**Kick-off: benchtop robot for hot-melt glue**

We are to develop a benchtop robot that lays beads of hot-melt glue on phone frames. The buyer supplies dispensing equipment to phone assembly plants. Its own fitters install and repair the robots there, so worn drive parts must be changed on the bench without teaching the paths again.

**The work.** Frames are 79.4 x 157.4 mm and 8 mm high, loaded by hand in pairs. The head must not stand idle while somebody loads. For other parts the buyer wants strokes of at least 450 mm across, 250 mm front to back and 90 mm up. Speeds are 500 mm/s level and 300 mm/s vertical. The robot carries 8 kg of work at a time and 5 kg of tooling, glue head included. It returns to a taught point within 0.05 mm.

**The glue.** It comes in 30 ml Luer-lock barrels, 25.4 mm outside with a 44 x 28 mm flange. It is used at up to 110 °C and 6 bar. At 4 bar and 5 Pa s we need a 0.5 mm bead at 100 mm/s.

**The place.** A bench in a clean, dry hall, two shifts a day. The robot stays within 1,000 mm width, 750 mm depth and 700 mm height in every position, cords aside. Two people lift it, so 60 kg at most. Supply is 230 V, with 350 W for drives, heat and controls together. EN 60204-1 applies. After an emergency stop or a power cut nothing may sink, and air to the glue must be shut off.

**Making it.** 300 a year, at a works cost of €3,500. We are a sheet-metal and machining shop. Tooling money is €15,000 in all, and we have no rig for aligning axes: a fitter with hand tools must get a square machine.

The designer's answer:

**Ten seconds of glue, and a pair of hands**

A bead round one frame is 2 x (79.4 + 157.4) = 474 mm, or 4.7 s at 100 mm/s. A pair takes about 9.5 s. Changing two frames by hand takes about as long, so with one table the head would stand idle half the time. One wide table for four frames doesn't help, because it moves under the operator's hands. I take two tables side by side, each on its own slide: one is loaded at the front while the head works over the other.

The head hangs on a fixed bridge that carries X, and X carries Z. The alternative is a travelling bridge over fixed work. Columns, beam, Z unit and tool come to about 21 kg, which takes 63 N at 3 m/s² before friction, and it would need driving on both sides to run straight. A table with its fixture and 8 kg is 10.4 kg and takes 31 N.

Each fixture holds two frames, 112 mm between centres. The fixtures sit 131 mm either side of the middle, which puts the outermost frame edges 227 mm out. X gets 500 mm, so the nozzle also reaches the outer edges of both tables. In Y the base is 500 mm deep. A stroke of 300 and a saddle 106 long leave 47 mm at each end for buffer, stop, belt wheel and end block. With a table fully forward, the fixture's rear edge is 7.5 mm ahead of the head's housing, so the work lies free. Z gets 100 mm, starting 1 mm below the floor of the nests.

**Four slides from one kit of parts**

A ball screw of 10 mm lead would turn at 3,000 rpm for 500 mm/s, where a stepper has little torque left. A servo would cure that, but €3,500 has to pay for four axes. So all four use a NEMA 23 stepper and a steel-corded 3 mm pitch belt, 15 mm wide, without gearbox or encoder. Twenty teeth give 60 mm a turn, so 500 mm/s is only 500 rpm. I count on 0.8 N m there: 0.8 x 2π / 0.06 = 84 N.

- **Y:** 31 N to accelerate, which leaves 53 N for friction.
- **X:** about 10.3 kg with 5 kg of tooling, so again 31 N of 84 N; chain and guides take their share of the rest.
- **Z:** 6 kg x (9.81 + 3) = 77 N. Twenty teeth would leave 7 N for friction, so Z gets sixteen: 48 mm a turn and 105 N. Its peak of 157 N is under the belt's 168 N, but without preload; the two together have to be worked out before release.

Z would sink without power. A spring-applied brake of 1.3 N m on its motor holds 170 N at the belt, against 59 N of weight.

X and Y run on pairs of 12 mm rails with four blocks, Z on one 15 mm rail with two. Idler, fork, belt clamp, stop block, buffer and sensor are common to all axes.

**Sections instead of blocks**

X beam and Z body are one extruded 6063 profile, 100 x 50 mm: 933 mm per robot, 280 m a year. It has a channel for the belt, a closed box on each side under the rails, and screw ports in its corners. The beam stands on edge. Its two 6 x 50 mm lips alone give 2 x 300 x 47² = 1.33 million mm⁴, so 101 N in mid-span bends it by 0.006 mm. Twist from the overhung head will be larger and needs measuring.

Base sides, columns, Y beds and saddles are extruded too, which makes five dies. Milling these shapes from bar would cost machine time on every robot. A welded base would need machining after welding. The deck is 10 mm 6061 plate, routed; the Y beds lie flat on it and can be thin. Carriages, tables and tool plate are milled 6061. Floor pan, rear panel, console, side box and beam duct are 1.5 mm DC01 sheet, cut, folded where needed and powder-coated. The fixtures are milled acetal, with nests 0.1 mm larger than the frames.

**Square without a rig**

Pairs of 4 mm dowels locate deck to sides, Y beds to deck, sides to columns, columns to beam, X carriage to Z body, Z carriage to tool plate, and saddles to tables. In the frame joints, one pin of each pair meets a round hole and the other a slot 1 mm longer, so small errors of pitch don't jam. Under each carriage and saddle, a milled shoulder locates the guide blocks of one rail. The fitter pushes parts together and tightens screws; only the beam must also be squared by gauge. The same pins put a table back after a belt change.

**Heat where the glue is**

The nozzle bore follows from the bead. A round 0.5 mm bead at 100 mm/s is 20 mm³/s. A bore of 0.5 mm over 4 mm passes π x 0.25⁴ x 0.4 / (8 x 5·10⁻⁶ x 4) = 31 mm³/s at 4 bar. A 0.4 mm bore would pass 13.

The barrel stands on its cone in an aluminium sleeve with a 40 W cartridge. Sleeve, barrel and glue take about 0.3 kJ/K, so 90 K need 27 kJ: 11 minutes, before losses. The nozzle passes through a brass block with 40 W of its own, so the glue doesn't cool on its last stretch. PTFE rings and a 2 mm air gap part the sleeve from the housing, and 2 mm of phenolic laminate parts the head from the tool plate. At 6 bar the air pushes with 0.6 x π/4 x 22.6² = 241 N. The bought air adapter hooks under the barrel's flange, so that force stays between those two. Two sprung fingers of 6 N each only keep the barrel seated.

**Wires and air**

Supply, four drivers and motion board stand on the floor pan. Temperature controllers, regulator and air valve are in a box on the left column. Leads rise inside that column. A drag chain on the beam takes Z's motor, brake and sensor leads and the air tube; the two heater leads hang in a free loop behind the box. Drives take 7 A, the board 0.9 A and the side box 3.7 A: 11.6 A at 24 V, or 278 W. Each 24 V branch has a fuse that is changed from outside.

The latching stop opens the drives' relay, applies the Z brake and shuts the air valve. Every coated part that carries an earth lug has a masked pad.

**Putting it together**

Sides go under the deck, then the Y slides onto it, then cross members and feet. The beam is fitted out flat on the bench, hung on the left column and closed in by the right one. Z, chain, head and side box follow, then the wired floor pan, rear panel and console. The floor pan comes off downward over the feet with six screws, once the robot is raised on blocks. The X belt is tensioned through the left column, which means opening the side box.

**Against the brief**

- **Space:** met without the guard, whose flaps must stay within the limits when open too. Width is about 895 mm with X fully right, where the chain swings 60 mm past the column; depth is about 655 mm. The lead loops stand at about 635 mm and rise by no more than 25 mm with Z.
- **Mass:** open. It is about 57 kg without the guard, which must lift off for carrying if it takes more than the 3 kg left.
- **Strokes:** met, 500, 300 and 100 mm.
- **Speeds and loads:** met by calculation at 3 m/s², as long as the motors give 0.8 N m at speed, which is to be tested.
- **Loading without idling:** missed by estimate. Changing a pair takes about the 9.5 s that the head works, and the table's runs and opening and shutting the guard's flap come on top. A lifter that frees both frames at once must shorten the change, which is then to be timed. The crossing between fixtures idles the head for about 0.7 s in any case.
- **Return within 0.05 mm:** to be tested. At 32 microsteps one pulse on X and Y is 0.009 mm, and 10 N of friction shifts the motor's rest point by about 0.015 mm. The play in the nests comes on top.
- **Bead, 110 °C and 6 bar:** flow met by calculation. Air adapter and regulator are rated for 7 bar; the heating, and the hot barrel under pressure, are to be tested.
- **350 W:** not shown. What is drawn takes 278 W at 24 V, or 327 W at the mains, but only if the supply reaches the 85% efficiency that I assume. A 100 W barrel cartridge would warm up faster, but take 338 W at 24 V and 398 W at the mains. The guard's locks and the safety relay must fit into the other 23 W, which is to be measured.
- **Nothing sinks, air shut:** holding is met by the brake, 170 N against 59 N, and air by the valve; the short drop before the brake bites is a miss. A capacitor, behind a diode so that the other loads can't drain it, must keep Z's driver holding until then, its size to be worked out and tested.
- **EN 60204-1:** missed so far, as the emergency stop cuts the drives through one unmonitored relay. The red reset button must become blue and the amber dispense button white, and the stop needs a yellow ground; the rest is to be tested.
- **Belt change without teaching:** to be tested.
- **Square with hand tools:** to be tested. With screws alone, the hole clearances would count: 0.2 mm across the rails, 34 mm from the X carriage's middle, would lean Z by 0.6 mm over its stroke. Against a shoulder milled true to 0.02 mm over the 93 mm that two blocks span, the lean is 0.02 x 100 / 93 = 0.02 mm. The pins of a Y bed stand 300 mm apart with 0.02 mm of play, which turns the bed by no more than 0.02 mm over its stroke. The columns count for more: their pins are 73 mm apart, so the same play can shift each end of the beam, 413 mm higher, by 0.02 x 413 / 73 = 0.11 mm. The fitter must square the beam to a Y slide with a precision square and a dial gauge before tightening the columns.
- **Two shifts a day:** life of belts and guides to be tested.
- **€3,500 and €15,000:** not costed; parts, hours and the five dies have to be priced before release. Open-loop belts, one profile for two axes and shared drive parts serve the first; having no moulds serves the second.

Weak spots: a lost step goes unnoticed until the next homing, so the board must check its count against the home sensors between pairs; how to do so without idling the head has to be worked out. An emergency stop lets X and Y coast, perhaps into a buffer that takes an estimated 1.45 J against 1.3 J of motion, which is a thin margin. A power cut does the same, so a stronger buffer must be chosen. The drives' relay is single and unmonitored. A safety relay with two monitored contacts must replace it, opening 0.2 s late so that X and Y brake under power first; its place, its wiring and a second opening contact on the stop button have to be worked out. Nothing guards the operator's hands from the moving head and tables. A clear guard must, parting the table being loaded from the other one and from the head, with a flap to each table that stays locked while that table or the head over it moves and, once open, cuts that table's step pulses but not its holding current; its cost, opening time and mass, with 3 kg left, have to be worked out. The pendant has no holder; left on the right table's cover, it must be lifted off before that table comes forward. The guard would shut it in there, so a hook on the guard's outside must take it.

You won't find the guard with its pendant hook, the safety relay, Z's capacitor, the frame lifter, the stronger buffers, the new button colours or the stop's yellow ground in the model that follows. It can't be released until they are in.

design.py (build123d, millimetres) builds the pieces and their assembly, and ends with product, the parts list, where each made piece names the folder of its shop programs. Its other words: bodies: what moves as one, the first standing still; joins: how the copies of a body hold; joints: a tree, each at 0 in the pose drawn; stops: copies that meet at the end of a range; loops: pins that close a linkage; couples: gears, screws, belts and cables; springs: their two ends; cables: drawn only; order: each copy with the way it comes from, and how far; show: about six seconds of the product at work; carries: the load of its use; yearly: how many are made in a year; spec: the ratings, loads, sizes and flows of such a product; drives: what moves each axis; tools: tool points with their payload. Part 1 of 5:

FILE: design.py
"""Benchtop hot-melt dispensing robot: a fixed bridge with X and Z over two Y tables."""

import math
from functools import cache
from types import SimpleNamespace

from build123d import *


# ---------------------------------------------------------------- screws and sheet
PITCH = {3: 0.5, 4: 0.7, 5: 0.8, 6: 1.0, 8: 1.25}
CLEAR = {3: 3.4, 4: 4.5, 5: 5.5, 8: 9.0}
SINK_D = {3: 6.5, 4: 8.0, 5: 9.5, 8: 14.0}
SINK_DEPTH = {3: 3.5, 4: 4.5, 5: 5.5}
CONE_D = {3: 6.8, 4: 9.0}
CLINCH_HOLE = {3: 4.2, 4: 5.4}
PORT_D, PORT_DEPTH = 3.3, 12  # screw ports of the profiles, tapped M4
SHEET = 1.5
BEND_R = 1.5
CORNER_GAP = 0.5
COVER_T = 2
LEAD_IN = 0.5
DOWEL_D, DOWEL_L, DOWEL_DEPTH = 4, 10, 6  # m6 pins, pressed half way into one part
DOWEL_PRESS, DOWEL_SLIP = DOWEL_D - 0.02, DOWEL_D + 0.02  # reamed
DOWEL_SLOT = 1  # each pair in the frame meets a round hole and a slot this much longer, in line with both pins

# ---------------------------------------------------------------- base
BASE_W, BASE_D, BASE_H = 650, 500, 115
FOOT_H, FOOT_D, FOOT_X, FOOT_HOLE = 15, 36, 260, 40
DECK_Z = FOOT_H + BASE_H
DECK_T = 10
DECK_THREAD, DECK_DRILL = 7, 8.1  # blind from below, so that the drill's point stays under the top face
SIDE_T, SIDE_WALL = 30, 3
DECK_W = BASE_W - 2 * SIDE_T - 0.5
SLOT_Z = (21, 101)
SLOT_OPEN, SLOT_WIDE, SLOT_LIP, SLOT_DEEP = 8.2, 16, 3.5, 11  # slot 8, for M8 slot nuts
TOP_SLOT_X, TOP_SLOT_W, TOP_SLOT_DEEP = 17, 9, 6
LEDGE_W, LEDGE_T, LEDGE_SCREW_X = 16, 6, 39
LEDGE_SCREW_Y = (-220, -110, 0, 110, 220)
LEDGE_DOWEL_Y = (-190, 190)
SIDE_PORT_X, SIDE_PORT_Z = 22.5, (36, 88)
CROSS_W, CROSS_T, CROSS_Y = 40, 12, 190
REBATE_X, REBATE_H, REBATE_ROOF = 13, CROSS_T + SHEET, 8
CROSS_L = BASE_W - 2 * REBATE_X - 1
CROSS_SCREW_X, CROSS_SCREW_Y = 20.5, 10
TRUNK_D, TRUNK_Z = 30, 61  # way for the leads into the left column
PAN_W, PAN_D, PAN_LIP = 588, 499, 12
PAN_SCREW_X = (-200, 0, 200)

# ---------------------------------------------------------------- console
CONSOLE_TOP, CONSOLE_NOSE, CONSOLE_STRIP, STRIP_H, SLOPE = 17, 67, 50, 41, 40
NOSE_Z = BASE_H - (CONSOLE_NOSE - CONSOLE_TOP) * math.tan(math.radians(SLOPE))
CONSOLE_PATH = [(0, BASE_H), (-CONSOLE_TOP, BASE_H), (-CONSOLE_NOSE, NOSE_Z), (-CONSOLE_NOSE, STRIP_H),
                (-CONSOLE_STRIP, STRIP_H), (-CONSOLE_STRIP, 0), (0, 0)]
BUTTON_X = (-245, 65, 125, 185, 245)  # start, manual dispense, reset, stop, start
BUTTON_DOWN, BUTTON_HOLE = 41, 22.3  # 22 mm pilot devices
STRIP_Z, PENDANT_SOCKET_X, BLANK_X, ROCKER_X = 20, -254, 156, 251
ROCKER_CUT = (28, 22)
DSUB_CUT, DSUB_PITCH = (18, 10), 25  # DE-9 shell
CHEEK_SCREW_Z = (27, 87)
POST_W, POST_T, POST_H, POST_Z = 28, 12, 90, 12

# ---------------------------------------------------------------- rear panel and floor pan
REAR_Z = 62
FAN_X, FAN_SIZE, FAN_PITCH = 0, 60, 50
INLET_X, INLET_CUT, INLET_PITCH = 240, (29, 32), 36  # fused C14 inlet
RS232_X, USB_X, USB_CUT, USB_PITCH = -70, -230, (13, 12), 28
FUSE_X, FUSE_HOLE = {"Drive": 50, "Board": 78, "Box": 106}, 12.3  # one holder for each 24 V branch
SUPPLY_AT, SUPPLY_HOLES = (170, 335), (150, 50)
DRIVER_X, DRIVER_Y, DRIVER_PITCH = (-245, -165, -85, -5), 330, 112
BOARD_AT, BOARD_SIZE, BOARD_T, BOARD_LIFT = (-130, 165), (170, 110), 1.6, 10
BOARD_HOLES = [(x, y) for x in (-80, 0, 80) for y in (-50, 50)]
BOARD_PLUGS = {  # where each lead plugs in
    "x driver": (-62, 43), "z driver": (-46, 43), "y1 driver": (-30, 43), "y2 driver": (-14, 43), "rs232": (16, 43), "fan": (34, 43),
    "x home": (-74, 26), "z home": (-74, 12), "valve": (-74, -4), "usb": (-74, -22), "supply": (72, 24), "relay": (74, -14),
    "pendant": (-62, -43), "left start": (-44, -43), "y1 home": (-28, -43), "dispense": (-12, -43), "brake": (0, -42), "reset": (12, -43),
    "stop": (28, -43), "y2 home": (46, -43), "right start": (62, -43)}
RELAY_AT, RELAY_PITCH = (70, 190), 58
TERMINAL_AT, TERMINAL_PITCH = (180, 190), 76
TERMINAL_WAY = 11
EARTH_BAR_AT, EARTH_BAR_PITCH, EARTH_BAR_WAY, EARTH_BAR_H = (190, 240), 62, 8, 10
EARTH_AT, CONSOLE_EARTH_AT, DECK_EARTH_AT, REAR_EARTH_X = (265, 235), (205, -30), (INLET_X, 420), 195
LUG_T, WASHER_T = 1, 0.8
VENT_AT, VENT_SLOT, VENT_PITCH, VENT_COUNT = (130, 115), (40, 4), 10, 22

# ---------------------------------------------------------------- bridge
COLUMN_T, COLUMN_D, COLUMN_H, COLUMN_Y = 35, 120, 470, 430
COLUMN_INNER, COLUMN_OUTER, COLUMN_END, COLUMN_WEB, COLUMN_WEB_Y = 6, 5, 6, 3, 30.5  # walls
COLUMN_GROOVE_Y, COLUMN_PORT_Y = 44, 54
COLUMN_BOLT_Y = (-43, 0, 43)
COLUMN_DOWEL_Y, COLUMN_DOWEL_Z = 36.5, 7
COLUMN_TOP = FOOT_H + COLUMN_H
BEAM_Z, BEAM_BACK = 435, 423
DUCT_WAY_Y, DUCT_WAY_D = 444, 28
X_COVER_L, X_COVER_SCREW_X, X_COVER_SCREW_V = 716, 352, 16
SPACER_W = 24
DUCT_PILLAR, DUCT_PILLAR_U, PILLAR_V = 65, (-285, -30, 230), 38
DUCT_TOP = COLUMN_TOP + COVER_T
DUCT_EXIT_X, DUCT_EXIT_Y, GROMMET_HOLE = -250, 451, 20

# The X beam and the Z body are one profile. On every axis u runs along it, v across and w from its back toward its open front.
PROFILE_W, PROFILE_H, PROFILE_WALL = 100, 50, 6
CHANNEL, CHANNEL_WALL, SHELF_W = 15, 3, 33
PORT_V, PORT_W, PORT_BOSS = 45, (10, 40), 7.6
PROFILE_PORTS = [(v, w) for v in (-PORT_V, PORT_V) for w in PORT_W]
BEAM_DOWEL_W = 18
PROFILE_GROOVES = ((17, 1, 0.6), (30, 6, 1.5))  # place, width, depth
RAIL_V, SEAT_DEPTH = 24, 1
COVER_W, COVER_GAP = 80, 13
COVER_BACK = PROFILE_H + COVER_GAP
CARRIAGE_W, CARRIAGE_TOP, EAR_IN, EAR_LOW, EAR_TOP, EAR_SCREW_V = 110, 61, 42, 51, 70, 48
CARRIAGE_BODY_W, EAR_THREAD = 80, 13

# ---------------------------------------------------------------- drive parts that the axes share
MOTOR_SIZE, MOTOR_L, MOTOR_FLANGE, MOTOR_PITCH, MOTOR_PILOT = 57, 56, 5, 47.14, 38.1  # NEMA 23
SHAFT_D, SHAFT_L, SHAFT_FLAT = 8, 24, 3.5
BRAKE_D, BRAKE_L, BRAKE_DISC, BRAKE_GAP = 56, 16, (46, 3), 0.1  # spring-applied, on the back of the Z motor
HUB_D, HUB_L = 16, 7
BELT = SimpleNamespace(pitch=3, wide=15, back=1.2, tooth=1.2, groove=2.0)  # HTD 3M, which bears 168 N
PULLEY_20 = SimpleNamespace(teeth=20, d=18.3, flange=23, way=26)
PULLEY_16 = SimpleNamespace(teeth=16, d=14.5, flange=19, way=22)
BELT_TOP = 21  # above the floor that the fork stands on
IDLER_D, IDLER_L, IDLER_FLANGE, IDLER_WAIST = PULLEY_20.d, 18, 1, 11.5
BEARING_BORE, BEARING_D, BEARING_T, BEARING_RACE = 5, 13, 4, 7.6  # 695
SHIM_D, SHIM_T = 7, 0.5
FORK_W, FORK_CHEEK, FORK_HEEL, FORK_HEEL_H, FORK_WALL, FORK_PIN, FORK_NOSE = 20, 4, 10, 11, 2.5, 25, 7
FORK_H = IDLER_L + 2 * SHIM_T + 2 * FORK_CHEEK
FORK_SCREW_V, FORK_SLIDE, JACK_W, JACK_GAP = 6, 2, 6, 2
CLAMP_L, CLAMP_V, CLAMP_LOW, CLAMP_TOP = 42, (-14, 3), 3, 22  # it clears the teeth of the return run by 2 on Z, by 5 on X and Y
RISER_W, RISER_H, RISER_GRIP = 13, 22, 10
RISER_V = CLAMP_V[1] - RISER_W / 2
CLAMP_SCREWS, RISER_SCREWS = ([(k * u, RISER_V) for k in (-1, 1)] for u in (9, 16))
GUIDE_12 = SimpleNamespace(rail=(12, 8), pitch=25, block=(45.4, 27), high=13, under=3, holes=(20, 20), thread=3.5, at=24)  # MGN12H
GUIDE_15 = SimpleNamespace(rail=(15, 10), pitch=40, block=(42, 32), high=16, under=4, holes=(20, 25), thread=4, at=22)  # MGN15C
RAIL_SINK = 4.5
SHOULDER_W, SHOULDER_H = 3, 4  # under carriages and saddles, beside the blocks of one rail
STOP_T, STOP_W, STOP_H, STOP_SCREW_V, STOP_GRIP = 12, 24, 21, 7.5, 7.5
BUFFER_D, BUFFER_L = 12, 10
BUFFER_W = STOP_H - BUFFER_D / 2
SENSOR_OUT, SENSOR_PITCH, SENSOR_BASE, WIRE_D = 13, 15, 3, 6
FLAG_T, FLAG_H, FLAG_L, FLAG_TAB, FLAG_SCREWS = 1, 9, 17, 20, (9, 16)

# ---------------------------------------------------------------- Y modules
Y_X, Y_COVER_W, Y_COVER_H, Y_SKIRT = 151, 120, 29, 10
Y_COVER_SCREW_V, Y_COVER_SCREW_W = 45, 7.5
END_T, END_W, END_H, END_SCREW_V = 8, 112, 25, 36
BED_W, BED_WALL, BED_WALL_H = 100, 2.5, 17  # the walls keep fingers off the belt
BED_T, BED_CHANNEL, BED_FLOOR, Y_RAIL_V, Y_SENSOR_V = 6, 16, 2, 33, -35
BED_L = BASE_D - 2 * END_T - 1
BED_SCREWS = [(u, v) for u in (-170, 0, 170) for v in (-21, 21)]
BED_DOWELS = [(u, 21) for u in (-150, 150)]
SADDLE_L, SADDLE_W, SADDLE_LEG, SADDLE_LOW, SADDLE_WING, TABLE_W0 = 106, 142, 8, 7, 5, 35
SADDLE_TOP, SADDLE_DROP = 26, (51, 56.5)
NOTCH_DEPTH, NOTCH_W, NOTCH_R = 9, 30, 8.5  # in both ends of the saddle's web
SADDLE_LEG_V = (SADDLE_W - SADDLE_LEG) / 2
TABLE_SIZE, TABLE_T, TABLE_R = (198, 150), 10, 3
TABLE_SCREWS = [(x * SADDLE_LEG_V, y) for x in (-1, 1) for y in (-38, 38)]
TABLE_GRID = 40
FIXTURE_SIZE, FIXTURE_T, FIXTURE_OFF = (220, 165), 25, 20
FRAME_SIZE, NEST_PLAY = (79.4, 157.4), 0.1  # the work, and its play in the nest
NEST_SIZE = tuple(size + NEST_PLAY for size in FRAME_SIZE)
NEST_X, NEST_R, NEST_DEPTH, NEST_LAND, RELIEF_DEPTH = 56, 9, 5, 6, 9
GRIP_Y, GRIP_W, GRIP_DEPTH = -9, 40, 13
FIXTURE_SCREWS = [(x * TABLE_GRID, y * TABLE_GRID) for x in (-1.5, 1.5) for y in (-1, 1)]
FIXTURE_GRIP = 8

# ---------------------------------------------------------------- Z module
Z_MID, Z_BODY_U, CAP_T, CAP_SCREW_V = 420, (-130, 153), 8, 25
Z_MOUNT_V, Z_EAR_L = 36, 60
HOOD_U, HOOD_H, HOOD_PILLAR, HOOD_PILLAR_U = 116, 90, 75, (82, 143)
HOOD_WAY = (115, -34)
TOOL_L, TOOL_T, TOOL_U, TOOL_PITCH = 200, 10, -33, 36
TOOL_HEAD_U = -144  # the heater housing's underside

# ---------------------------------------------------------------- heated head, from the housing's underside
HEAD_FLATS, HEAD_D, HEAD_TOP_D, HEAD_H, HEAD_STEP = 56, 60, 70, 109, 69
HEAD_BORE, HEAD_FLOOR, HEAD_THROAT = 48, 4, 18
HEAD_SET_Z, HEAD_LEAD_Z, HEAD_LEAD_D = (8, 89), 10, 7
HEAD_LOW_SET = (-35, 21)  # angle, height
BRACKET_W, BRACKET_T, BRACKET_SCREW_X, BRACKET_ROW, BRACKET_USED = 76, 5, 34, (33, 48, 63, 78, 93), (33, 63)
BRACKET_FIX = [(-16, 90), (16, 90), (0, 30)]
THERMAL_T = 2
SLEEVE_D, SLEEVE_BORE, SLEEVE_Z, SLEEVE_L = 44, 25.8, 16, 88
SEAT_D, SEAT_Z, SEAT_ANGLE = 25, 15, 118  # the cone that the syringe stands in
SLEEVE_BOSS, SLEEVE_NOSE, NOSE_BORE = (28, 9), (15, -1.5), 11.5  # diameter and lower end: they heat cone and Luer lock
SLEEVE_POCKETS = [(6, 60, 17.5, 0), (3, 30, 19, 90), (4, 12, 18.5, 270)]  # heater, couple, fuse: size, length, radius, angle
RING_LIP, RING_PLAY, FOOT_RING_BORE, TOP_RING_BORE = 3, 0.2, 39, 26.2
COLLAR_HALF, COLLAR_H = [(11, -13), (19, -3), (19, HEAD_FLATS / 2)], 22
COLLAR_SET_Z, COLLAR_SIDE_SET = (-5, -15), (11, -11)
COLLAR_FLOOR, COLLAR_SCREW_X, COLLAR_LEAD_D, COLLAR_LEAD = 3, 15, 7, (6.5, -12)
BLOCK_X, BLOCK_Y, BLOCK_H, BLOCK_GAP, POCKET_W, POCKET_R = (-9.5, 7.5), (-8.5, 21), 14, 1.5, 23, 3.5
BLOCK_POCKETS = [(4, 15, 6.5, 7), (3, 12, -6, 7), (4, 12, 12.5, 7)]  # heater, couple, fuse: size, length, y, z
BLOCK_SCREWS = [(x, 17.5) for x in (-5.5, 3.5)]
BLOCK_BORE, BLOCK_LEAD_IN, NOZZLE_WAY = 7, 0.3, 9
LUER_TIP_D, LUER_MOUTH, LUER_DEPTH, LUER_TAPER, LUER_GRIP = 4, 4.3, 7.5, 0.06, 5.5  # Luer lock, ISO 80369-7: the cone
LOCK_D, LOCK_ROOT, LOCK_CREST, LOCK_BACK, LOCK_DEPTH = 10.5, 8, 7, 2.1, 8.5  # its collar
LUG_D, LUG_FLATS, LUG_H, NECK_D, NECK_L = 7.8, 6.8, 1, 6.7, 2.5  # its lugs
NOZZLE_D, NOZZLE_CONE, NOZZLE_TIP, NOZZLE_TIP_D, NOZZLE_END = BLOCK_BORE - 0.05, 5, 2, 1.4, -32
NOZZLE_L, NOZZLE_BORE, NOZZLE_LAND, GLUE_WAY = 33, 0.5, 4, 2.5
LUER_TIP = NOZZLE_END + NOZZLE_L - LUER_GRIP
LINE_FILTER_D, FILTER_TIE_AT, FILTER_TIE_DROP, HEATER_LEAD_D = 16, 25, 11, 4.5
SYRINGE_D, SYRINGE_BORE, SYRINGE_FLANGE, FLANGE_SIZE = 25.4, 22.6, 3, (44, 28)  # 30 ml barrel
SYRINGE_LIFT = 3  # under the flange, for the adapter's hooks
SYRINGE_TOP = HEAD_H + SYRINGE_LIFT + SYRINGE_FLANGE
ADAPTER_D, ADAPTER_T, ADAPTER_H, ADAPTER_ANGLE, ADAPTER_RIB = 31, 7, 30, 45, 2.5
HOOK_D, HOOK_W, HOOK_LIP_D, HOOK_T, HOOK_PLAY = 50, 22, 37, 2.4, 0.1
RETAINER_R, RETAINER_ANGLES, RETAINER_W, RETAINER_Z, RETAINER_H = 29, (135, 315), 8, 9, 10
RETAINER_REACH, RETAINER_TAIL, RETAINER_THUMB = 20, 10, 20
PIVOT_D, PIVOT_L, PIVOT_SINK, PIVOT_THREAD = 4, 30, 3, 6  # shoulder screw
SPRING_D, SPRING_WIRE, SPRING_COILS, SPRING_FREE = 5.5, 0.5, 8, 18  # 0.64 N/mm: each finger presses with 6 N
SPRING_FITTED = PIVOT_L - PIVOT_SINK - RETAINER_Z - RETAINER_H

# ---------------------------------------------------------------- side box
BOX_W, BOX_D, BOX_H, BOX_FRONT, BOX_TOP, BOX_LIP = 112, 110, 363, 394, 490, 16
BOX_WALL = -BASE_W / 2 - COLUMN_T
BOX_X, BOX_DEEP = BOX_WALL - BOX_W / 2, BOX_W - SHEET
CONTROLLER_Z, CONTROLLER_CUT = (414, 333), 45  # 1/16 DIN
GAUGE_Z, SUCK_BACK_Z, REGULATOR_Z = 266, 215, 164
HEATER_SOCKETS, AIR_OUTLET = [(-398, 429), (-398, 477)], (-450, 482)
AIR_INLET = (-426, 154)
LID_SCREWS = [(y, BOX_TOP - BOX_H / 2 + z) for y in (BOX_FRONT + 10, BOX_FRONT + BOX_D - 10) for z in (-168, 0, 168)]
BOX_SCREWS = [(y, z) for y in (425, 475) for z in (136, 460)]  # the lower ones lie under the regulator
BOX_WAY, BOX_WAY_D = (447, 190), 18
SSR_AT, SSR_PITCH = [(474, z) for z in CONTROLLER_Z], 48
VALVE_AT, VALVE_PITCH = (425, 262), 20
BOX_TERMINAL_AT, BOX_FUSE_X, BOX_FUSE_Z = (480, 240), -440, {"Barrel": 205, "Nozzle": 240}
BOND_AT = (-368, 406)
FILTER_Z, FILTER_PITCH = 172, 16

# ---------------------------------------------------------------- drag chain
LINK_PITCH, LINK_H, LINK_W, LINK_WALL, LINK_COUNT = 25, 20, 40, 2.4, 31
CHAIN_Y, CHAIN_START_X, CHAIN_END_X, CHAIN_RISE, CHAIN_LIFT = 456, -192, 25, 65, 0.5
CHAIN_Z = DUCT_TOP + CHAIN_LIFT + LINK_H / 2
CHAIN_SCREW_OUT, CHAIN_SCREW_Y = 24, 8
SHELF_TOP = CHAIN_Z + CHAIN_RISE - LINK_H / 2 - CHAIN_LIFT
SHELF_L, SHELF_D, SHELF_LEG, SHELF_START = 96, 48, 20, -10

PENDANT_AT = (128, -20)


def axis(origin, along, out, **sizes):
    """A linear module: its frame at mid-travel, and where its parts lie in that frame."""
    a = SimpleNamespace(frame=Plane(origin, x_dir=along, z_dir=out).location, along=along, out=out, **sizes)
    a.seat = a.shelf - SEAT_DEPTH
    a.under = a.seat + a.guide.high
    a.reach = (a.travel + a.carriage) / 2
    a.fork = a.start + JACK_GAP
    a.idler = a.fork + FORK_PIN
    a.motor_v = (a.pulley.d - IDLER_D) / 2
    a.pulley_w = a.floor + BELT_TOP - BELT.wide - 1.5
    a.sensor = a.home * (a.reach + SENSOR_OUT)
    a.stops = [end * (a.reach + BUFFER_L + STOP_T / 2) for end in (-1, 1)]
    a.slide = a.frame * Pos(a.at, 0, 0)
    a.range = [-a.travel / 2 - a.at, a.travel / 2 - a.at]
    return a


Y_SIZES = dict(travel=300, carriage=SADDLE_L, start=END_T - BASE_D / 2, motor=218, motor_w=-DECK_T, floor=0, shelf=BED_T,
               pulley=PULLEY_20, guide=GUIDE_12, rail=395, rails=(-Y_RAIL_V, Y_RAIL_V), stop_v=Y_RAIL_V, sensor_v=Y_SENSOR_V,
               home=-1, plug=0, flag_w=21.5, wire=(-234, Y_SENSOR_V), on="frame")
PROFILE_SIZES = dict(motor_w=0, floor=PROFILE_WALL, shelf=SHELF_W, stop_v=28, sensor_v=-31, flag_w=52)
Y1 = axis((-Y_X, BASE_D / 2, DECK_Z), (0, 1, 0), (0, 0, 1), name="y1", body="left table", at=-147, **Y_SIZES)
Y2 = axis((Y_X, BASE_D / 2, DECK_Z), (0, 1, 0), (0, 0, 1), name="y2", body="right table", at=35, **Y_SIZES)
X = axis((0, BEAM_BACK, BEAM_Z), (1, 0, 0), (0, -1, 0), name="x", body="x carriage", on="frame", at=-77, travel=500,
         carriage=100, start=-BASE_W / 2, motor=290, pulley=PULLEY_20, guide=GUIDE_12, rail=595, rails=(-RAIL_V, RAIL_V),
         home=-1, plug=0, wire=(-314, -21.5), **PROFILE_SIZES)
Z = axis((X.at, BEAM_BACK - EAR_TOP, Z_MID), (0, 0, 1), (0, -1, 0), name="z", body="z slide", on="x carriage", at=25,
         travel=100, carriage=88, start=Z_BODY_U[0], motor=122, pulley=PULLEY_16, guide=GUIDE_15, rail=190, rails=(RAIL_V,),
         home=1, plug=90, wire=(128, -37), **PROFILE_SIZES)
AXES = (Y1, Y2, X, Z)
X_JACK = (BEAM_BACK - X.floor - JACK_W, BEAM_Z)
Z_DOWELS = [(BEAM_Z - Z_MID + u, 0) for u in (-EAR_SCREW_V, EAR_SCREW_V)]
Z_MOUNT = [(BEAM_Z - Z_MID + u, v) for u in (-EAR_SCREW_V, EAR_SCREW_V) for v in (-Z_MOUNT_V, Z_MOUNT_V)]
TOOL_FACE = BEAM_BACK - 2 * EAR_TOP - TOOL_T
HEAD_AT = Vector(X.at, TOOL_FACE - THERMAL_T - BRACKET_T - HEAD_FLATS / 2, Z_MID + Z.at + TOOL_HEAD_U)

# ---------------------------------------------------------------- features that many pieces share
LOW = (Align.CENTER, Align.CENTER, Align.MIN)
HIGH = (Align.CENTER, Align.CENTER, Align.MAX)
CUT = Mode.SUBTRACT
UP, DOWN, LEFT, RIGHT, FRONT, BACK = Rot(0, 0, 0), Rot(180, 0, 0), Rot(0, -90, 0), Rot(0, 90, 0), Rot(90, 0, 0), Rot(-90, 0, 0)
WORLD = Location()


def spots(way, points, frame=WORLD):
    """Places on a face that looks the given way."""
    return [frame * Pos(*p) * way for p in points]


def on(way, points, frame=WORLD):
    return Locations(spots(way, points, frame))


def level(points, z):
    return [(x, y, z) for x, y in points]


def grid(along, across, x=0, y=0):
    """The four corners of a hole pattern."""
    return [(x + i * along / 2, y + k * across / 2) for i in (-1, 1) for k in (-1, 1)]


def polar(radius, angle):
    return radius * math.cos(math.radians(angle)), radius * math.sin(math.radians(angle))


def both_sides(half):
    """An outline from its right half, drawn from the bottom up."""
    return [*half, *((-x, y) for x, y in reversed(half))]


def drilled(d, depth):
    Cylinder(d / 2, depth, align=HIGH, mode=CUT)


def tapped(d, depth):
    """A blind thread, with the tap drill two pitches deeper."""
    drilled(d, depth)
    drilled(d - PITCH[d], depth + 2 * PITCH[d])


def reamed(d):
    """A blind dowel hole from the mill, with the drill one millimetre deeper."""
    drilled(d, DOWEL_DEPTH)
    drilled(DOWEL_D - 0.2, DOWEL_DEPTH + 1)


def counterbored(d, thickness, sink=None):
    drilled(CLEAR[d], thickness)
    drilled(SINK_D[d], sink or SINK_DEPTH[d])


def countersunk(d, thickness):
    drilled(CLEAR[d], thickness)
    Cone(CLEAR[d] / 2, CONE_D[d] / 2, (CONE_D[d] - CLEAR[d]) / 2, align=HIGH, mode=CUT)


def turned(*profile):
    """A solid of revolution about z through (diameter, z) corners."""
    with BuildSketch(Plane.XZ) as half:
        Polygon(*((d / 2, z) for d, z in profile), align=None)
    revolve(half.sketch, Axis.Z)


def rod(d, z0, z1, mode=Mode.ADD):
    with Locations((0, 0, z0)):
        Cylinder(d / 2, z1 - z0, align=LOW, mode=mode)


def slab(length, width, z0, z1, x=0, y=0, mode=Mode.ADD):
    with Locations((x, y, z0)):
        Box(length, width, z1 - z0, align=LOW, mode=mode)


def plate(length, width, radius, z0, z1, x=0, y=0, mode=Mode.ADD):
    """A slab with round corners."""
    with BuildSketch(Plane.XY.offset(z0)) as outline:
        with Locations((x, y)):
            RectangleRounded(length, width, radius)
    extrude(outline.sketch, z1 - z0, mode=mode)


def hexagon(flats, z0, z1, mode=Mode.ADD):
    with BuildSketch(Plane.XY.offset(z0)) as outline:
        RegularPolygon(flats / 2, 6, major_radius=False)
    extrude(outline.sketch, z1 - z0, mode=mode)


def nearest(sketch, point):
    return sketch.vertices().sort_by_distance((*point, 0))[0]


def folded(path, t=SHEET, r=BEND_R):
    """The section of a bent sheet that lies to the left of the path."""
    ways = [(Vector(b) - Vector(a)).normalized() for a, b in zip(path, path[1:])]
    left = [Vector(-w.Y, w.X) for w in ways]
    mitres = [left[0], *((a + b) / (1 + a.dot(b)) for a, b in zip(left, left[1:])), left[-1]]
    other = [tuple(Vector(p) + m * t)[:2] for p, m in zip(path, mitres)]
    with BuildSketch() as section:
        Polygon(*path, *reversed(other), align=None)
        for k in range(1, len(path) - 1):
            inside, outside = (other[k], path[k]) if ways[k - 1].cross(ways[k]).Z > 0 else (path[k], other[k])
            fillet(nearest(section, inside), r)
            fillet(nearest(section, outside), r + t)
    return section.sketch


def tray(length, width, end, side, t=SHEET):
    """A sheet tray that opens toward +z. The end flanges close its corners."""
    zone, x, y = t + BEND_R, length / 2, width / 2
    extrude(Plane.XZ * folded([(-x, end), (-x, 0), (x, 0), (x, end)], t), y - zone, both=True)
    extrude(Plane.YZ * folded([(-y, side), (-y, 0), (y, 0), (y, side)], t), x - zone, both=True)
    for k in (-1, 1):
        slab(t, width, zone + t, end, x=k * (x - t / 2))
        slab(length - 2 * t - 2 * CORNER_GAP, t, zone + t, side, y=k * (y - t / 2))


def rail_holes(a, every=False):
    """Holes along a rail; a 12 mm rail is screwed at every second one."""
    count = int(a.rail // a.guide.pitch) + 1
    holes = [(k - (count - 1) / 2) * a.guide.pitch for k in range(count)]
    return holes if every or count % 2 else [u for u in holes if int(abs(u) // a.guide.pitch) % 2]


def rail_screws(a):
    return [(u, v) for v in a.rails for u in rail_holes(a)]


def block_places(a):
    return [(end * a.guide.at, v) for v in a.rails for end in (-1, 1)]


def block_screws(a):
    return [p for u, v in block_places(a) for p in grid(*a.guide.holes, u, v)]


def stop_screws(a):
    return [(u, a.stop_v + k * STOP_SCREW_V) for u in a.stops for k in (-1, 1)]


def sensor_screws(a):
    return [(a.sensor + k * SENSOR_PITCH / 2, a.sensor_v) for k in (-1, 1)]


def fork_screws(a):
    return [(a.fork + FORK_HEEL / 2, k * FORK_SCREW_V) for k in (-1, 1)]


def motor_screws(a):
    return grid(MOTOR_PITCH, MOTOR_PITCH, a.motor, a.motor_v)


def flag_screws(a, out=0):
    return spots(RIGHT if a.home > 0 else LEFT, [(a.home * (a.carriage / 2 + out), a.sensor_v + v, a.flag_w) for v in FLAG_SCREWS])


def pillar_places(rows):
    return [(u, k * PILLAR_V) for u in rows for k in (-1, 1)]


def chain_screws(x):
    return [(x - CHAIN_SCREW_OUT, CHAIN_Y + k * CHAIN_SCREW_Y) for k in (-1, 1)]


def motor_seat(a, thickness, frame=WORLD):
    """Pilot, way for the pulley and four threads for a NEMA 23 motor."""
    with on(DOWN, [(a.motor, a.motor_v, a.motor_w)], frame):
        drilled(MOTOR_PILOT + 0.1, 2)
        drilled(a.pulley.way, thickness)
    with on(DOWN, level(motor_screws(a), a.motor_w), frame):
        drilled(4, thickness)


def guide_seats(a, thickness):
    """Rail seats, each with a reference edge, and the threads for rails, stop blocks and sensor."""
    for v in a.rails:
        plate(a.rail + 8, a.guide.rail[0] + 0.5, 3.5, a.seat, a.shelf, y=v + 0.25, mode=CUT)
    with on(UP, level(rail_screws(a) + stop_screws(a) + sensor_screws(a), a.shelf)):
        drilled(3, thickness)
    with on(UP, [(*a.wire, a.shelf)]):
        drilled(WIRE_D, a.shelf)


def block_shoulder(a):
    """A milled edge that the blocks of one rail are pushed against; any on a second rail follow."""
    slab(a.carriage, SHOULDER_W, a.under - SHOULDER_H, a.under, y=a.rails[-1] - (a.guide.block[1] + SHOULDER_W) / 2)


def dsub_cutout():
    slab(*DSUB_CUT, -SHEET, 0, mode=CUT)
    with GridLocations(DSUB_PITCH, 0, 2, 1):
        drilled(CLEAR[3], SHEET)


# ================================================================ made pieces: base
COLUMN_DOWELS = [(k * COLUMN_DOWEL_Y, COLUMN_DOWEL_Z) for k in (-1, 1)]
DECK_DOWELS = [(k * (BASE_W / 2 - LEDGE_SCREW_X), y) for k in (-1, 1) for y in LEDGE_DOWEL_Y]


def base_side():
    """The slotted side profile; x runs inward from its outer face."""
    inner, ledge = SIDE_T - SIDE_WALL, BASE_H - DECK_T
    roof, back = REBATE_H + REBATE_ROOF, SLOT_DEEP + 2.5
    low, high = SLOT_Z[0] + SLOT_WIDE / 2 + SIDE_WALL, SLOT_Z[1] - SLOT_WIDE / 2 - SIDE_WALL
    with BuildPart() as side:
        with BuildSketch(Plane.XZ) as section:
            Polygon((0, 0), (REBATE_X, 0), (REBATE_X, REBATE_H), (SIDE_T, REBATE_H), (SIDE_T, ledge - LEDGE_T),
                    (SIDE_T + LEDGE_W, ledge - LEDGE_T), (SIDE_T + LEDGE_W, ledge), (SIDE_T, ledge), (SIDE_T, BASE_H), (0, BASE_H), align=None)
            fillet(section.vertices().group_by(Axis.X)[0], 1)
            Polygon((back, roof), (inner, roof), (inner, ledge), (back, ledge), (back, high + 5), (back - 5, high),
                    (SIDE_WALL, high), (SIDE_WALL, low), (back - 5, low), (back, low - 5), align=None, mode=CUT)
            with Locations([(0, z) for z in SLOT_Z]):
                half = [(0, SLOT_OPEN / 2), (SLOT_LIP, SLOT_OPEN / 2), (SLOT_LIP, SLOT_WIDE / 2), (SLOT_DEEP - 3, SLOT_WIDE / 2), (SLOT_DEEP, SLOT_WIDE / 2 - 3)]
                Polygon(*((x, -z) for x, z in half), *reversed(half), align=None, mode=CUT)
            with Locations((TOP_SLOT_X, BASE_H)):
                Rectangle(TOP_SLOT_W, 2 * TOP_SLOT_DEEP, mode=CUT)
            with Locations([(SIDE_PORT_X, z) for z in SIDE_PORT_Z]):
                RectangleRounded(12, 9, 3)
                Circle(PORT_D / 2, mode=CUT)
        extrude(amount=BASE_D / 2, both=True)
        for way, y in ((FRONT, -BASE_D / 2), (BACK, BASE_D / 2)):
            with on(way, [(SIDE_PORT_X, y, z) for z in SIDE_PORT_Z]):
                drilled(4, PORT_DEPTH)
        with on(UP, [(LEDGE_SCREW_X, y, ledge) for y in LEDGE_SCREW_Y]):
            drilled(CLEAR[4], LEDGE_T)
        with on(UP, [(LEDGE_SCREW_X, LEDGE_DOWEL_Y[1], ledge)]):
            drilled(DOWEL_SLIP, LEDGE_T)
        with BuildSketch(Plane.XY.offset(ledge)):
            with Locations((LEDGE_SCREW_X, LEDGE_DOWEL_Y[0])):
                SlotCenterToCenter(DOWEL_SLOT, DOWEL_SLIP, rotation=90)
        extrude(amount=-LEDGE_T, mode=CUT)
        with on(LEFT, [(0, COLUMN_Y - BASE_D / 2 + y, z) for y, z in COLUMN_DOWELS]):
            drilled(DOWEL_PRESS, DOWEL_DEPTH)
        with on(DOWN, [(CROSS_SCREW_X, y, REBATE_H) for _, y in cross_screws()]):
            drilled(5, REBATE_ROOF)
    return side.part


def cross_screws():
    return [(BASE_W / 2 - CROSS_SCREW_X, end * CROSS_Y + k * CROSS_SCREW_Y) for end in (-1, 1) for k in (-1, 1)]


def make_right_side():
    with BuildPart() as side:
        add(mirror(base_side(), Plane.YZ, mode=Mode.PRIVATE))
    return side.part


def make_left_side():
    with BuildPart() as side:
        add(base_side())
        with on(LEFT, [(0, COLUMN_Y - BASE_D / 2, TRUNK_Z)]):
            drilled(TRUNK_D, SIDE_T)
    return side.part


def make_cross_member():
    with BuildPart() as bar:
        Box(CROSS_L, CROSS_W, CROSS_T, align=LOW)
        with on(DOWN, level(grid(BASE_W - 2 * CROSS_SCREW_X, 2 * CROSS_SCREW_Y), 0)):
            counterbored(5, CROSS_T)
        with on(DOWN, [(k * FOOT_X, 0, 0) for k in (-1, 1)]):
            drilled(8, CROSS_T)
        with on(DOWN, [(x, 0, 0) for x in PAN_SCREW_X]):
            drilled(4, CROSS_T)
    return bar.part


def deck_screws():
    return [(k * (BASE_W / 2 - LEDGE_SCREW_X), y) for k in (-1, 1) for y in LEDGE_SCREW_Y]


def end_screws():
    return grid(BASE_D - END_T, 2 * END_SCREW_V)


def make_deck():
    with BuildPart() as deck:
        Box(DECK_W, BASE_D, DECK_T, align=HIGH)
        with on(DOWN, level([*deck_screws(), (DECK_EARTH_AT[0], DECK_EARTH_AT[1] - BASE_D / 2)], -DECK_T)):
            drilled(4, DECK_THREAD)
            drilled(4 - PITCH[4], DECK_DRILL)
        with on(DOWN, level(DECK_DOWELS, -DECK_T)):
            drilled(DOWEL_PRESS, DOWEL_DEPTH)
        for a in (Y1, Y2):  # under the Y covers
            module = Pos(0, -BASE_D / 2, -DECK_Z) * a.frame
            motor_seat(a, DECK_T, module)
            with on(UP, level(BED_DOWELS, 0), module):
                reamed(DOWEL_PRESS)
            for d, points in ((4, BED_SCREWS), (3, fork_screws(a)), (CLEAR[4], end_screws()), (WIRE_D, [a.wire])):
                with on(UP, level(points, 0), module):
                    drilled(d, DECK_T)
    return deck.part


def pair(at, along=0, across=0):
    return [(at[0] + k * along / 2, at[1] + k * across / 2) for k in (-1, 1)]


PAN_NUTS = [*(p for x in DRIVER_X for p in pair((x, DRIVER_Y), across=DRIVER_PITCH)), *pair(RELAY_AT, RELAY_PITCH), *pair(TERMINAL_AT, TERMINAL_PITCH),
            *pair(EARTH_BAR_AT, EARTH_BAR_PITCH)]
PAN_STANDOFFS = [(BOARD_AT[0] + x, BOARD_AT[1] + y) for x, y in BOARD_HOLES]
PAN_SCREWS = [(x, BASE_D / 2 + k * CROSS_Y) for x in PAN_SCREW_X for k in (-1, 1)]
FEET = grid(2 * FOOT_X, 2 * CROSS_Y, y=BASE_D / 2)


def make_floor_pan():
    """The feet pass through it, so it comes off with its six screws alone."""
    front, rear = (BASE_D - PAN_D) / 2, (BASE_D + PAN_D) / 2
    with BuildPart() as pan:
        extrude(Plane.YZ * folded([(front, PAN_LIP), (front, 0), (rear, 0), (rear, PAN_LIP)]), PAN_W / 2, both=True)
        for d, points in ((CLEAR[4], PAN_SCREWS + grid(*SUPPLY_HOLES, *SUPPLY_AT)), (FOOT_HOLE, FEET), (CLINCH_HOLE[4], PAN_NUTS),
                          (CLINCH_HOLE[3], PAN_STANDOFFS), (4, [EARTH_AT])):
            with on(UP, level(points, SHEET)):
                drilled(d, SHEET)
        with BuildSketch():
            with Locations(VENT_AT), GridLocations(VENT_PITCH, 0, VENT_COUNT, 1):
                SlotOverall(*VENT_SLOT, rotation=90)
        extrude(amount=SHEET, mode=CUT)
    return pan.part


REAR_SCREWS = [(k * (BASE_W / 2 - SIDE_PORT_X), z) for k in (-1, 1) for z in SIDE_PORT_Z]


def make_rear_panel():
    with BuildPart() as panel:
        with BuildSketch():
            with Locations((0, BASE_H / 2)):
                RectangleRounded(BASE_W, BASE_H, 2)
            for d, points in ((CLEAR[4], REAR_SCREWS + grid(FAN_PITCH, FAN_PITCH, FAN_X, REAR_Z)),
                              (CLEAR[3], pair((-INLET_X, REAR_Z), INLET_PITCH) + pair((-USB_X, REAR_Z), USB_PITCH)), (4, [(-REAR_EARTH_X, REAR_Z)]),
                              (FUSE_HOLE, [(-x, REAR_Z) for x in FUSE_X.values()])):
                with Locations(points):
                    Circle(d / 2, mode=CUT)
            for x, size in ((INLET_X, INLET_CUT), (USB_X, USB_CUT)):
                with Locations((-x, REAR_Z)):
                    Rectangle(*size, mode=CUT)
            for row in range(-3, 4):  # fan guard
                with Locations((FAN_X, REAR_Z + 7 * row)):
                    SlotOverall(56 - 2 * row * row, 4, mode=CUT)
        extrude(amount=-SHEET)
        with Locations((-RS232_X, REAR_Z, 0)):
            dsub_cutout()
    return panel.part


SLOPE_FRAME = Pos(0, -CONSOLE_TOP, BASE_H) * Rot(SLOPE, 0, 0) * Pos(0, -BUTTON_DOWN, 0)
STRIP_FRAME = Pos(0, -CONSOLE_STRIP, STRIP_Z) * FRONT


def make_console():
    with BuildPart() as console:
        extrude(Plane.YZ * folded(CONSOLE_PATH), BASE_W / 2 - SHEET, both=True)
        with on(UP, [(x, 0, 0) for x in BUTTON_X], SLOPE_FRAME):
            drilled(BUTTON_HOLE, SHEET)
        with on(UP, [(BLANK_X, 0, 0)], STRIP_FRAME):
            drilled(BUTTON_HOLE, SHEET)
        with on(UP, [(ROCKER_X, 0, 0)], STRIP_FRAME):
            Box(*ROCKER_CUT, SHEET, align=HIGH, mode=CUT)
        with on(UP, [(PENDANT_SOCKET_X, 0, 0)], STRIP_FRAME):
            dsub_cutout()
        with on(DOWN, [(*CONSOLE_EARTH_AT, 0)]):  # earth stud
            drilled(4, SHEET)
    return console.part


def make_console_cheek():
    with BuildPart() as cheek:
        with BuildSketch(Plane.YZ) as outline:
            Polygon(*CONSOLE_PATH, align=None)
            for k, corner in enumerate(CONSOLE_PATH[1:-1]):
                fillet(nearest(outline, corner), BEND_R if k == 3 else BEND_R + SHEET)
            with Locations([(-POST_T / 2, z) for z in CHEEK_SCREW_Z]):
                Circle(CLEAR[4] / 2, mode=CUT)
        extrude(amount=SHEET / 2, both=True)
    return cheek.part


def make_console_post():
    with BuildPart() as post:
        slab(POST_W, POST_T, POST_Z, POST_Z + POST_H, x=SHEET + POST_W / 2)
        with on(FRONT, [(SIDE_PORT_X, -POST_T / 2, z) for z in SIDE_PORT_Z]):
            drilled(CLEAR[4], POST_T)
        with on(LEFT, [(SHEET, 0, z) for z in CHEEK_SCREW_Z]):
            tapped(4, 8)
    return post.part


# ================================================================ made pieces: bridge
COLUMN_BOLTS = [(y, z) for z in SLOT_Z for y in COLUMN_BOLT_Y]
BEAM_SCREWS = [(BEAM_BACK - w - COLUMN_Y, BEAM_Z + v - FOOT_H) for v, w in PROFILE_PORTS]
BEAM_DOWELS = [(BEAM_BACK - BEAM_DOWEL_W - COLUMN_Y, BEAM_Z + v - FOOT_H) for v in (-PORT_V, PORT_V)]


def make_right_column():
    """x runs outward from the face that lies on the base side."""
    hollow = COLUMN_T - COLUMN_INNER - COLUMN_OUTER
    with BuildPart() as column:
        with BuildSketch():
            with Locations((COLUMN_T / 2, 0)):
                RectangleRounded(COLUMN_T, COLUMN_D, 1)
            with Locations((COLUMN_INNER + hollow / 2, 0)):
                RectangleRounded(hollow, COLUMN_D - 2 * COLUMN_END, 1, mode=CUT)
                with GridLocations(0, 2 * COLUMN_WEB_Y, 1, 2):
                    Rectangle(hollow, COLUMN_WEB)
            with Locations([(COLUMN_T / 2, k * COLUMN_PORT_Y) for k in (-1, 1)]):
                Circle(4)
                Circle(PORT_D / 2, mode=CUT)
            with GridLocations(0, 2 * COLUMN_GROOVE_Y, 1, 2):
                Rectangle(3, 6, mode=CUT)
            with Locations((COLUMN_T, COLUMN_WEB_Y)):
                Rectangle(1.2, 1, mode=CUT)
        extrude(amount=COLUMN_H)
        for d, points in ((8, COLUMN_BOLTS), (4, BEAM_SCREWS)):  # the heads pass the outer wall and bear on the inner one
            with on(RIGHT, [(COLUMN_T, y, z) for y, z in points]):
                counterbored(d, COLUMN_T, COLUMN_T - COLUMN_INNER)
        with on(LEFT, [(0, *COLUMN_DOWELS[1]), (0, *BEAM_DOWELS[1])]):  # through the inner wall only
            drilled(DOWEL_SLIP, COLUMN_INNER)
        with BuildSketch(Plane.YZ):
            for at, turn in ((COLUMN_DOWELS[0], 0), (BEAM_DOWELS[0], 90)):
                with Locations(at):
                    SlotCenterToCenter(DOWEL_SLOT, DOWEL_SLIP, rotation=turn)
        extrude(amount=COLUMN_INNER, mode=CUT)
        with on(FRONT, [(X_COVER_SCREW_X - BASE_W / 2, -COLUMN_D / 2, BEAM_Z - FOOT_H + k * X_COVER_SCREW_V) for k in (-1, 1)]):
            drilled(4, COLUMN_END)
        with on(UP, [(COLUMN_T / 2, k * COLUMN_PORT_Y, COLUMN_H) for k in (-1, 1)]):
            drilled(4, PORT_DEPTH)
    return column.part


def make_left_column():
    shift = Pos(0, -COLUMN_Y, -FOOT_H)
    with BuildPart() as column:
        add(mirror(make_right_column(), Plane.YZ, mode=Mode.PRIVATE))
        for d, y, z in ((TRUNK_D, COLUMN_Y, FOOT_H + TRUNK_Z), (DUCT_WAY_D, DUCT_WAY_Y, BEAM_Z)):  # ways for the leads
            with on(RIGHT, [(0, y, z)], shift):
                drilled(d, COLUMN_INNER)
        with on(LEFT, [(-COLUMN_T, *X_JACK)], shift):  # the jack screw's head stands in the side box
            drilled(CLEAR[4], COLUMN_T)
        for d, points in ((4, BOX_SCREWS), (BOX_WAY_D, [BOX_WAY])):  # side box
            with on(LEFT, [(-COLUMN_T, y, z) for y, z in points], shift):
                drilled(d, COLUMN_OUTER)
        with on(BACK, [(x, COLUMN_D / 2, z) for x, z in pair((-COLUMN_T / 2, FILTER_Z - FOOT_H), FILTER_PITCH)]):  # filter
            drilled(4, COLUMN_END)
    return column.part


def make_column_cap():
    with BuildPart() as cap:
        plate(COLUMN_T, COLUMN_D, 1, 0, COVER_T)
        with on(UP, level(pair((0, 0), across=2 * COLUMN_PORT_Y), COVER_T)):
            drilled(CLEAR[4], COVER_T)
    return cap.part


def module_body(a, start, end, pillars):
    """A length of the module profile, machined for one axis."""
    half, inner = PROFILE_W / 2, PROFILE_W / 2 - PROFILE_WALL
    with BuildPart() as body:
        with BuildSketch(Plane.YZ.offset(start)) as section:
            Polygon(*both_sides([(half, 0), (half, PROFILE_H), (inner, PROFILE_H), (inner, SHELF_W), (CHANNEL, SHELF_W), (CHANNEL, PROFILE_WALL)]), align=None)
            fillet(section.vertices().filter_by(lambda p: abs(p.X) > inner + 1), 1)
            with Locations([(k * (CHANNEL + CHANNEL_WALL + inner) / 2, SHELF_W / 2) for k in (-1, 1)]):
                Rectangle(inner - CHANNEL - CHANNEL_WALL, SHELF_W - 2 * PROFILE_WALL, mode=CUT)
            with Locations(pair((0, (PORT_W[0] + BEAM_DOWEL_W) / 2), 2 * PORT_V)):  # metal for the dowels
                SlotCenterToCenter(BEAM_DOWEL_W - PORT_W[0], PORT_BOSS, rotation=90)
            with Locations(PROFILE_PORTS):
                Circle(PORT_BOSS / 2)
                Circle(PORT_D / 2, mode=CUT)
            for w, wide, deep in PROFILE_GROOVES:
                with Locations((-half, w), (half, w)):
                    Rectangle(2 * deep, wide, mode=CUT)
        extrude(amount=end - start)
        for way, u in ((LEFT, start), (RIGHT, end)):
            with on(way, [(u, v, w) for v, w in PROFILE_PORTS]):
                drilled(4, PORT_DEPTH)
        guide_seats(a, PROFILE_WALL)
        motor_seat(a, PROFILE_WALL)
        for d, points in ((3, fork_screws(a)), (4, pillar_places(pillars))):
            with on(DOWN, level(points, 0)):
                drilled(d, PROFILE_WALL)
    return body.part

def make_x_beam():
    with BuildPart() as beam:
        add(module_body(X, -BASE_W / 2, BASE_W / 2, DUCT_PILLAR_U))
        for way, end in ((LEFT, -1), (RIGHT, 1)):
            with on(way, [(end * BASE_W / 2, v, BEAM_DOWEL_W) for v in (-PORT_V, PORT_V)]):
                drilled(DOWEL_PRESS, DOWEL_DEPTH)
    return beam.part


def make_z_body():
    with BuildPart() as body:
        add(module_body(Z, *Z_BODY_U, HOOD_PILLAR_U))
        with on(UP, level(Z_MOUNT, SHELF_W)):
            counterbored(5, SHELF_W, SHELF_W - PROFILE_WALL)
        with on(DOWN, level(Z_DOWELS, 0)):
            drilled(DOWEL_SLIP, PROFILE_WALL)
    return body.part


def flat_cover(length, screws):
    with BuildPart() as cover:
        plate(length, COVER_W, 1.5, 0, COVER_T)
        with on(UP, level(screws, COVER_T)):
            drilled(CLEAR[4], COVER_T)
    return cover.part


X_COVER_SCREWS = grid(2 * X_COVER_SCREW_X, 2 * X_COVER_SCREW_V)
Z_COVER_SCREWS = grid(Z_BODY_U[1] - Z_BODY_U[0] + CAP_T, 2 * CAP_SCREW_V)
SPACER_T = COVER_BACK - (BEAM_BACK - COLUMN_Y + COLUMN_D / 2)


def make_x_cover():
    return flat_cover(X_COVER_L, X_COVER_SCREWS)


def make_z_cover():
    return flat_cover(Z_BODY_U[1] - Z_BODY_U[0] + 2 * CAP_T, Z_COVER_SCREWS)


def make_cover_spacer():
    with BuildPart() as spacer:
        slab(SPACER_W, COVER_W, 0, SPACER_T, x=X_COVER_L / 2 - X_COVER_SCREW_X - SPACER_W / 2)
        with on(UP, level(pair((0, 0), across=2 * X_COVER_SCREW_V), SPACER_T)):
            drilled(CLEAR[4], SPACER_T)
    return spacer.part


def make_beam_duct():
    """Closes the back of the beam over the X motor, and carries the chain; in the beam's frame."""
    back, low, top = -DUCT_PILLAR - SHEET, -PROFILE_W / 2, DUCT_TOP - BEAM_Z
    with BuildPart() as duct:
        extrude(Plane.YZ * folded([(low, -0.3), (low, back), (top, back), (top, -0.3)]), BASE_W / 2 - 0.5, both=True)
        with on(DOWN, level(pillar_places(DUCT_PILLAR_U), back)):
            drilled(CLEAR[4], SHEET)
        for d, points in ((CLINCH_HOLE[3], chain_screws(CHAIN_START_X)), (GROMMET_HOLE, [(DUCT_EXIT_X, DUCT_EXIT_Y)])):
            with on(BACK, [(x, top, BEAM_BACK - y) for x, y in points]):
                drilled(d, SHEET)
    return duct.part


EAR_DOWELS = pair((0, 0), across=2 * EAR_SCREW_V)


def carriage(a, ear_length, ear_pitch, grip):
    """A carriage whose two ears reach round the cover."""
    with BuildPart() as block:
        slab(a.carriage, CARRIAGE_BODY_W, a.under, EAR_LOW)
        block_shoulder(a)
        with BuildSketch(Plane.XY.offset(EAR_LOW)) as outline:
            Rectangle(a.carriage, CARRIAGE_BODY_W)
            Rectangle(ear_length, CARRIAGE_W)
            if ear_length < a.carriage:  # round inside corners
                fillet([nearest(outline, p) for p in grid(ear_length, CARRIAGE_BODY_W)], 4.5)
        extrude(amount=EAR_TOP - EAR_LOW)
        slab(a.carriage, 2 * EAR_IN, CARRIAGE_TOP, EAR_TOP, mode=CUT)
        slab(a.carriage, RISER_W + 0.4, a.under, a.floor + CLAMP_TOP + RISER_H, y=RISER_V, mode=CUT)  # locates the riser
        with on(UP, level(grid(ear_pitch, 2 * EAR_SCREW_V), EAR_TOP)):
            tapped(5, EAR_THREAD)
        with on(UP, level(EAR_DOWELS, EAR_TOP)):
            reamed(DOWEL_PRESS)
        with on(UP, level(block_screws(a), CARRIAGE_TOP)):
            counterbored(3, CARRIAGE_TOP - a.under, CARRIAGE_TOP - a.under - grip)
        with on(UP, level(RISER_SCREWS, CARRIAGE_TOP)):
            counterbored(3, CARRIAGE_TOP - a.under)
        with Locations(flag_screws(a)):
            tapped(3, 6)
    return block.part


X_BLOCK_GRIP, Z_BLOCK_GRIP, Y_BLOCK_GRIP = 9, 8.5, 5


def make_x_carriage():
    return carriage(X, X.carriage, 2 * Z_MOUNT_V, X_BLOCK_GRIP)


def make_z_carriage():
    return carriage(Z, Z_EAR_L, TOOL_PITCH, Z_BLOCK_GRIP)


def make_z_cap():
    """x across the body, y out of its front, z along it."""
    with BuildPart() as cap:
        with BuildSketch() as outline:
            Polygon(*both_sides([(PROFILE_W / 2, 0), (PROFILE_W / 2, PROFILE_H), (COVER_W / 2, PROFILE_H), (COVER_W / 2, COVER_BACK)]), align=None)
            fillet([nearest(outline, (k * COVER_W / 2, PROFILE_H)) for k in (-1, 1)], 3.5)
            fillet(outline.vertices().filter_by(lambda p: abs(p.X) > PROFILE_W / 2 - 1), 1)
        extrude(amount=CAP_T)
        with on(UP, level([*PROFILE_PORTS, (0, Z.floor + JACK_W)], CAP_T)):
            counterbored(4, CAP_T)
        with on(BACK, [(k * CAP_SCREW_V, COVER_BACK, CAP_T / 2) for k in (-1, 1)]):
            tapped(4, 8)
    return cap.part


HOOD_FRAME = Z.frame * Pos(HOOD_U, 0, -HOOD_PILLAR - SHEET) * Rot(0, 0, 90)


def make_motor_hood():
    with BuildPart() as hood:
        tray(PROFILE_W, HOOD_H, HOOD_PILLAR + SHEET - 0.3, HOOD_PILLAR + SHEET - 0.3)
        for d, points in ((CLEAR[4], pillar_places(HOOD_PILLAR_U)), (GROMMET_HOLE, [HOOD_WAY])):
            with on(DOWN, [(v, HOOD_U - u, 0) for u, v in points]):
                drilled(d, SHEET)
    return hood.part


SHELF_AT = Vector(X.at, Z.frame.position.Y + HOOD_PILLAR + SHEET, SHELF_TOP - SHEET)


def make_chain_bracket():
    with BuildPart() as bracket:
        extrude(Plane.YZ * folded([(0, SHELF_LEG), (0, 0), (SHELF_D, 0)]), SHELF_L / 2, both=True)
        slab(SHELF_L, 2 * SHELF_D, 0, 2 * SHEET + BEND_R, x=SHELF_START - SHELF_L / 2, mode=CUT)  # room for the leads
        with on(FRONT, [(k * PILLAR_V, 0, Z_MID + HOOD_PILLAR_U[1] - SHELF_AT.Z) for k in (-1, 1)]):
            drilled(CLEAR[4], SHEET)
        with on(DOWN, [(x, y - SHELF_AT.Y, 0) for x, y in chain_screws(CHAIN_END_X)]):
            drilled(CLINCH_HOLE[3], SHEET)
    return bracket.part


# ================================================================ made pieces: drive
def make_idler_fork():
    length, wall = FORK_PIN + FORK_NOSE, FORK_HEEL + FORK_WALL
    with BuildPart() as fork:
        with BuildSketch(Plane.XZ):
            Polygon((0, 0), (length, 0), (length, FORK_CHEEK), (wall, FORK_CHEEK), (wall, FORK_H - FORK_CHEEK), (length, FORK_H - FORK_CHEEK),
                    (length, FORK_H), (FORK_HEEL, FORK_H), (FORK_HEEL, FORK_HEEL_H), (0, FORK_HEEL_H), align=None)
        extrude(amount=FORK_W / 2, both=True)
        with BuildSketch():
            with Locations(pair((FORK_HEEL / 2, 0), across=2 * FORK_SCREW_V)):
                SlotCenterToCenter(FORK_SLIDE, CLEAR[3])
        extrude(amount=FORK_HEEL_H, mode=CUT)
        with on(UP, [(FORK_PIN, 0, FORK_H)]):  # reamed for the pin's press fit
            drilled(BEARING_BORE - 0.02, FORK_H)
        with on(LEFT, [(0, 0, JACK_W)]):
            drilled(4, wall)
    return fork.part


def tooth_holes():
    count = CLAMP_L // BELT.pitch - 1
    return [((k - (count - 1) / 2) * BELT.pitch, BELT.tooth - (IDLER_D + BELT.groove) / 2) for k in range(count)]


def make_belt_clamp():
    """Both ends of the belt lie in one slit, their teeth in a row of holes along it."""
    face, bottom = -IDLER_D / 2, BELT_TOP - BELT.wide
    with BuildPart() as clamp:
        slab(CLAMP_L, CLAMP_V[1] - CLAMP_V[0], CLAMP_LOW, CLAMP_TOP, y=sum(CLAMP_V) / 2)
        slab(CLAMP_L, BELT.back, bottom, CLAMP_TOP, y=face - BELT.back / 2, mode=CUT)
        with on(UP, level(tooth_holes(), CLAMP_TOP)):
            drilled(BELT.groove, CLAMP_TOP - bottom)
        with on(UP, level(CLAMP_SCREWS, CLAMP_TOP)):
            tapped(3, 7)
    return clamp.part


def make_clamp_riser():
    """Screwed to the clamp first, it shuts the belt in; the carriage's groove then finds it."""
    with BuildPart() as riser:
        slab(CLAMP_L, RISER_W, 0, RISER_H, y=RISER_V)
        with on(UP, level(CLAMP_SCREWS, RISER_H)):
            counterbored(3, RISER_H, RISER_H - RISER_GRIP)
        with on(UP, level(RISER_SCREWS, RISER_H)):
            tapped(3, 10)
    return riser.part


def make_stop_block():
    with BuildPart() as block:
        Box(STOP_T, STOP_W, STOP_H, align=LOW)
        with on(UP, level(pair((0, 0), across=2 * STOP_SCREW_V), STOP_H)):
            counterbored(3, STOP_H, STOP_H - STOP_GRIP)
        with on(RIGHT, [(STOP_T / 2, 0, BUFFER_W)]):
            drilled(4, STOP_T)
    return block.part
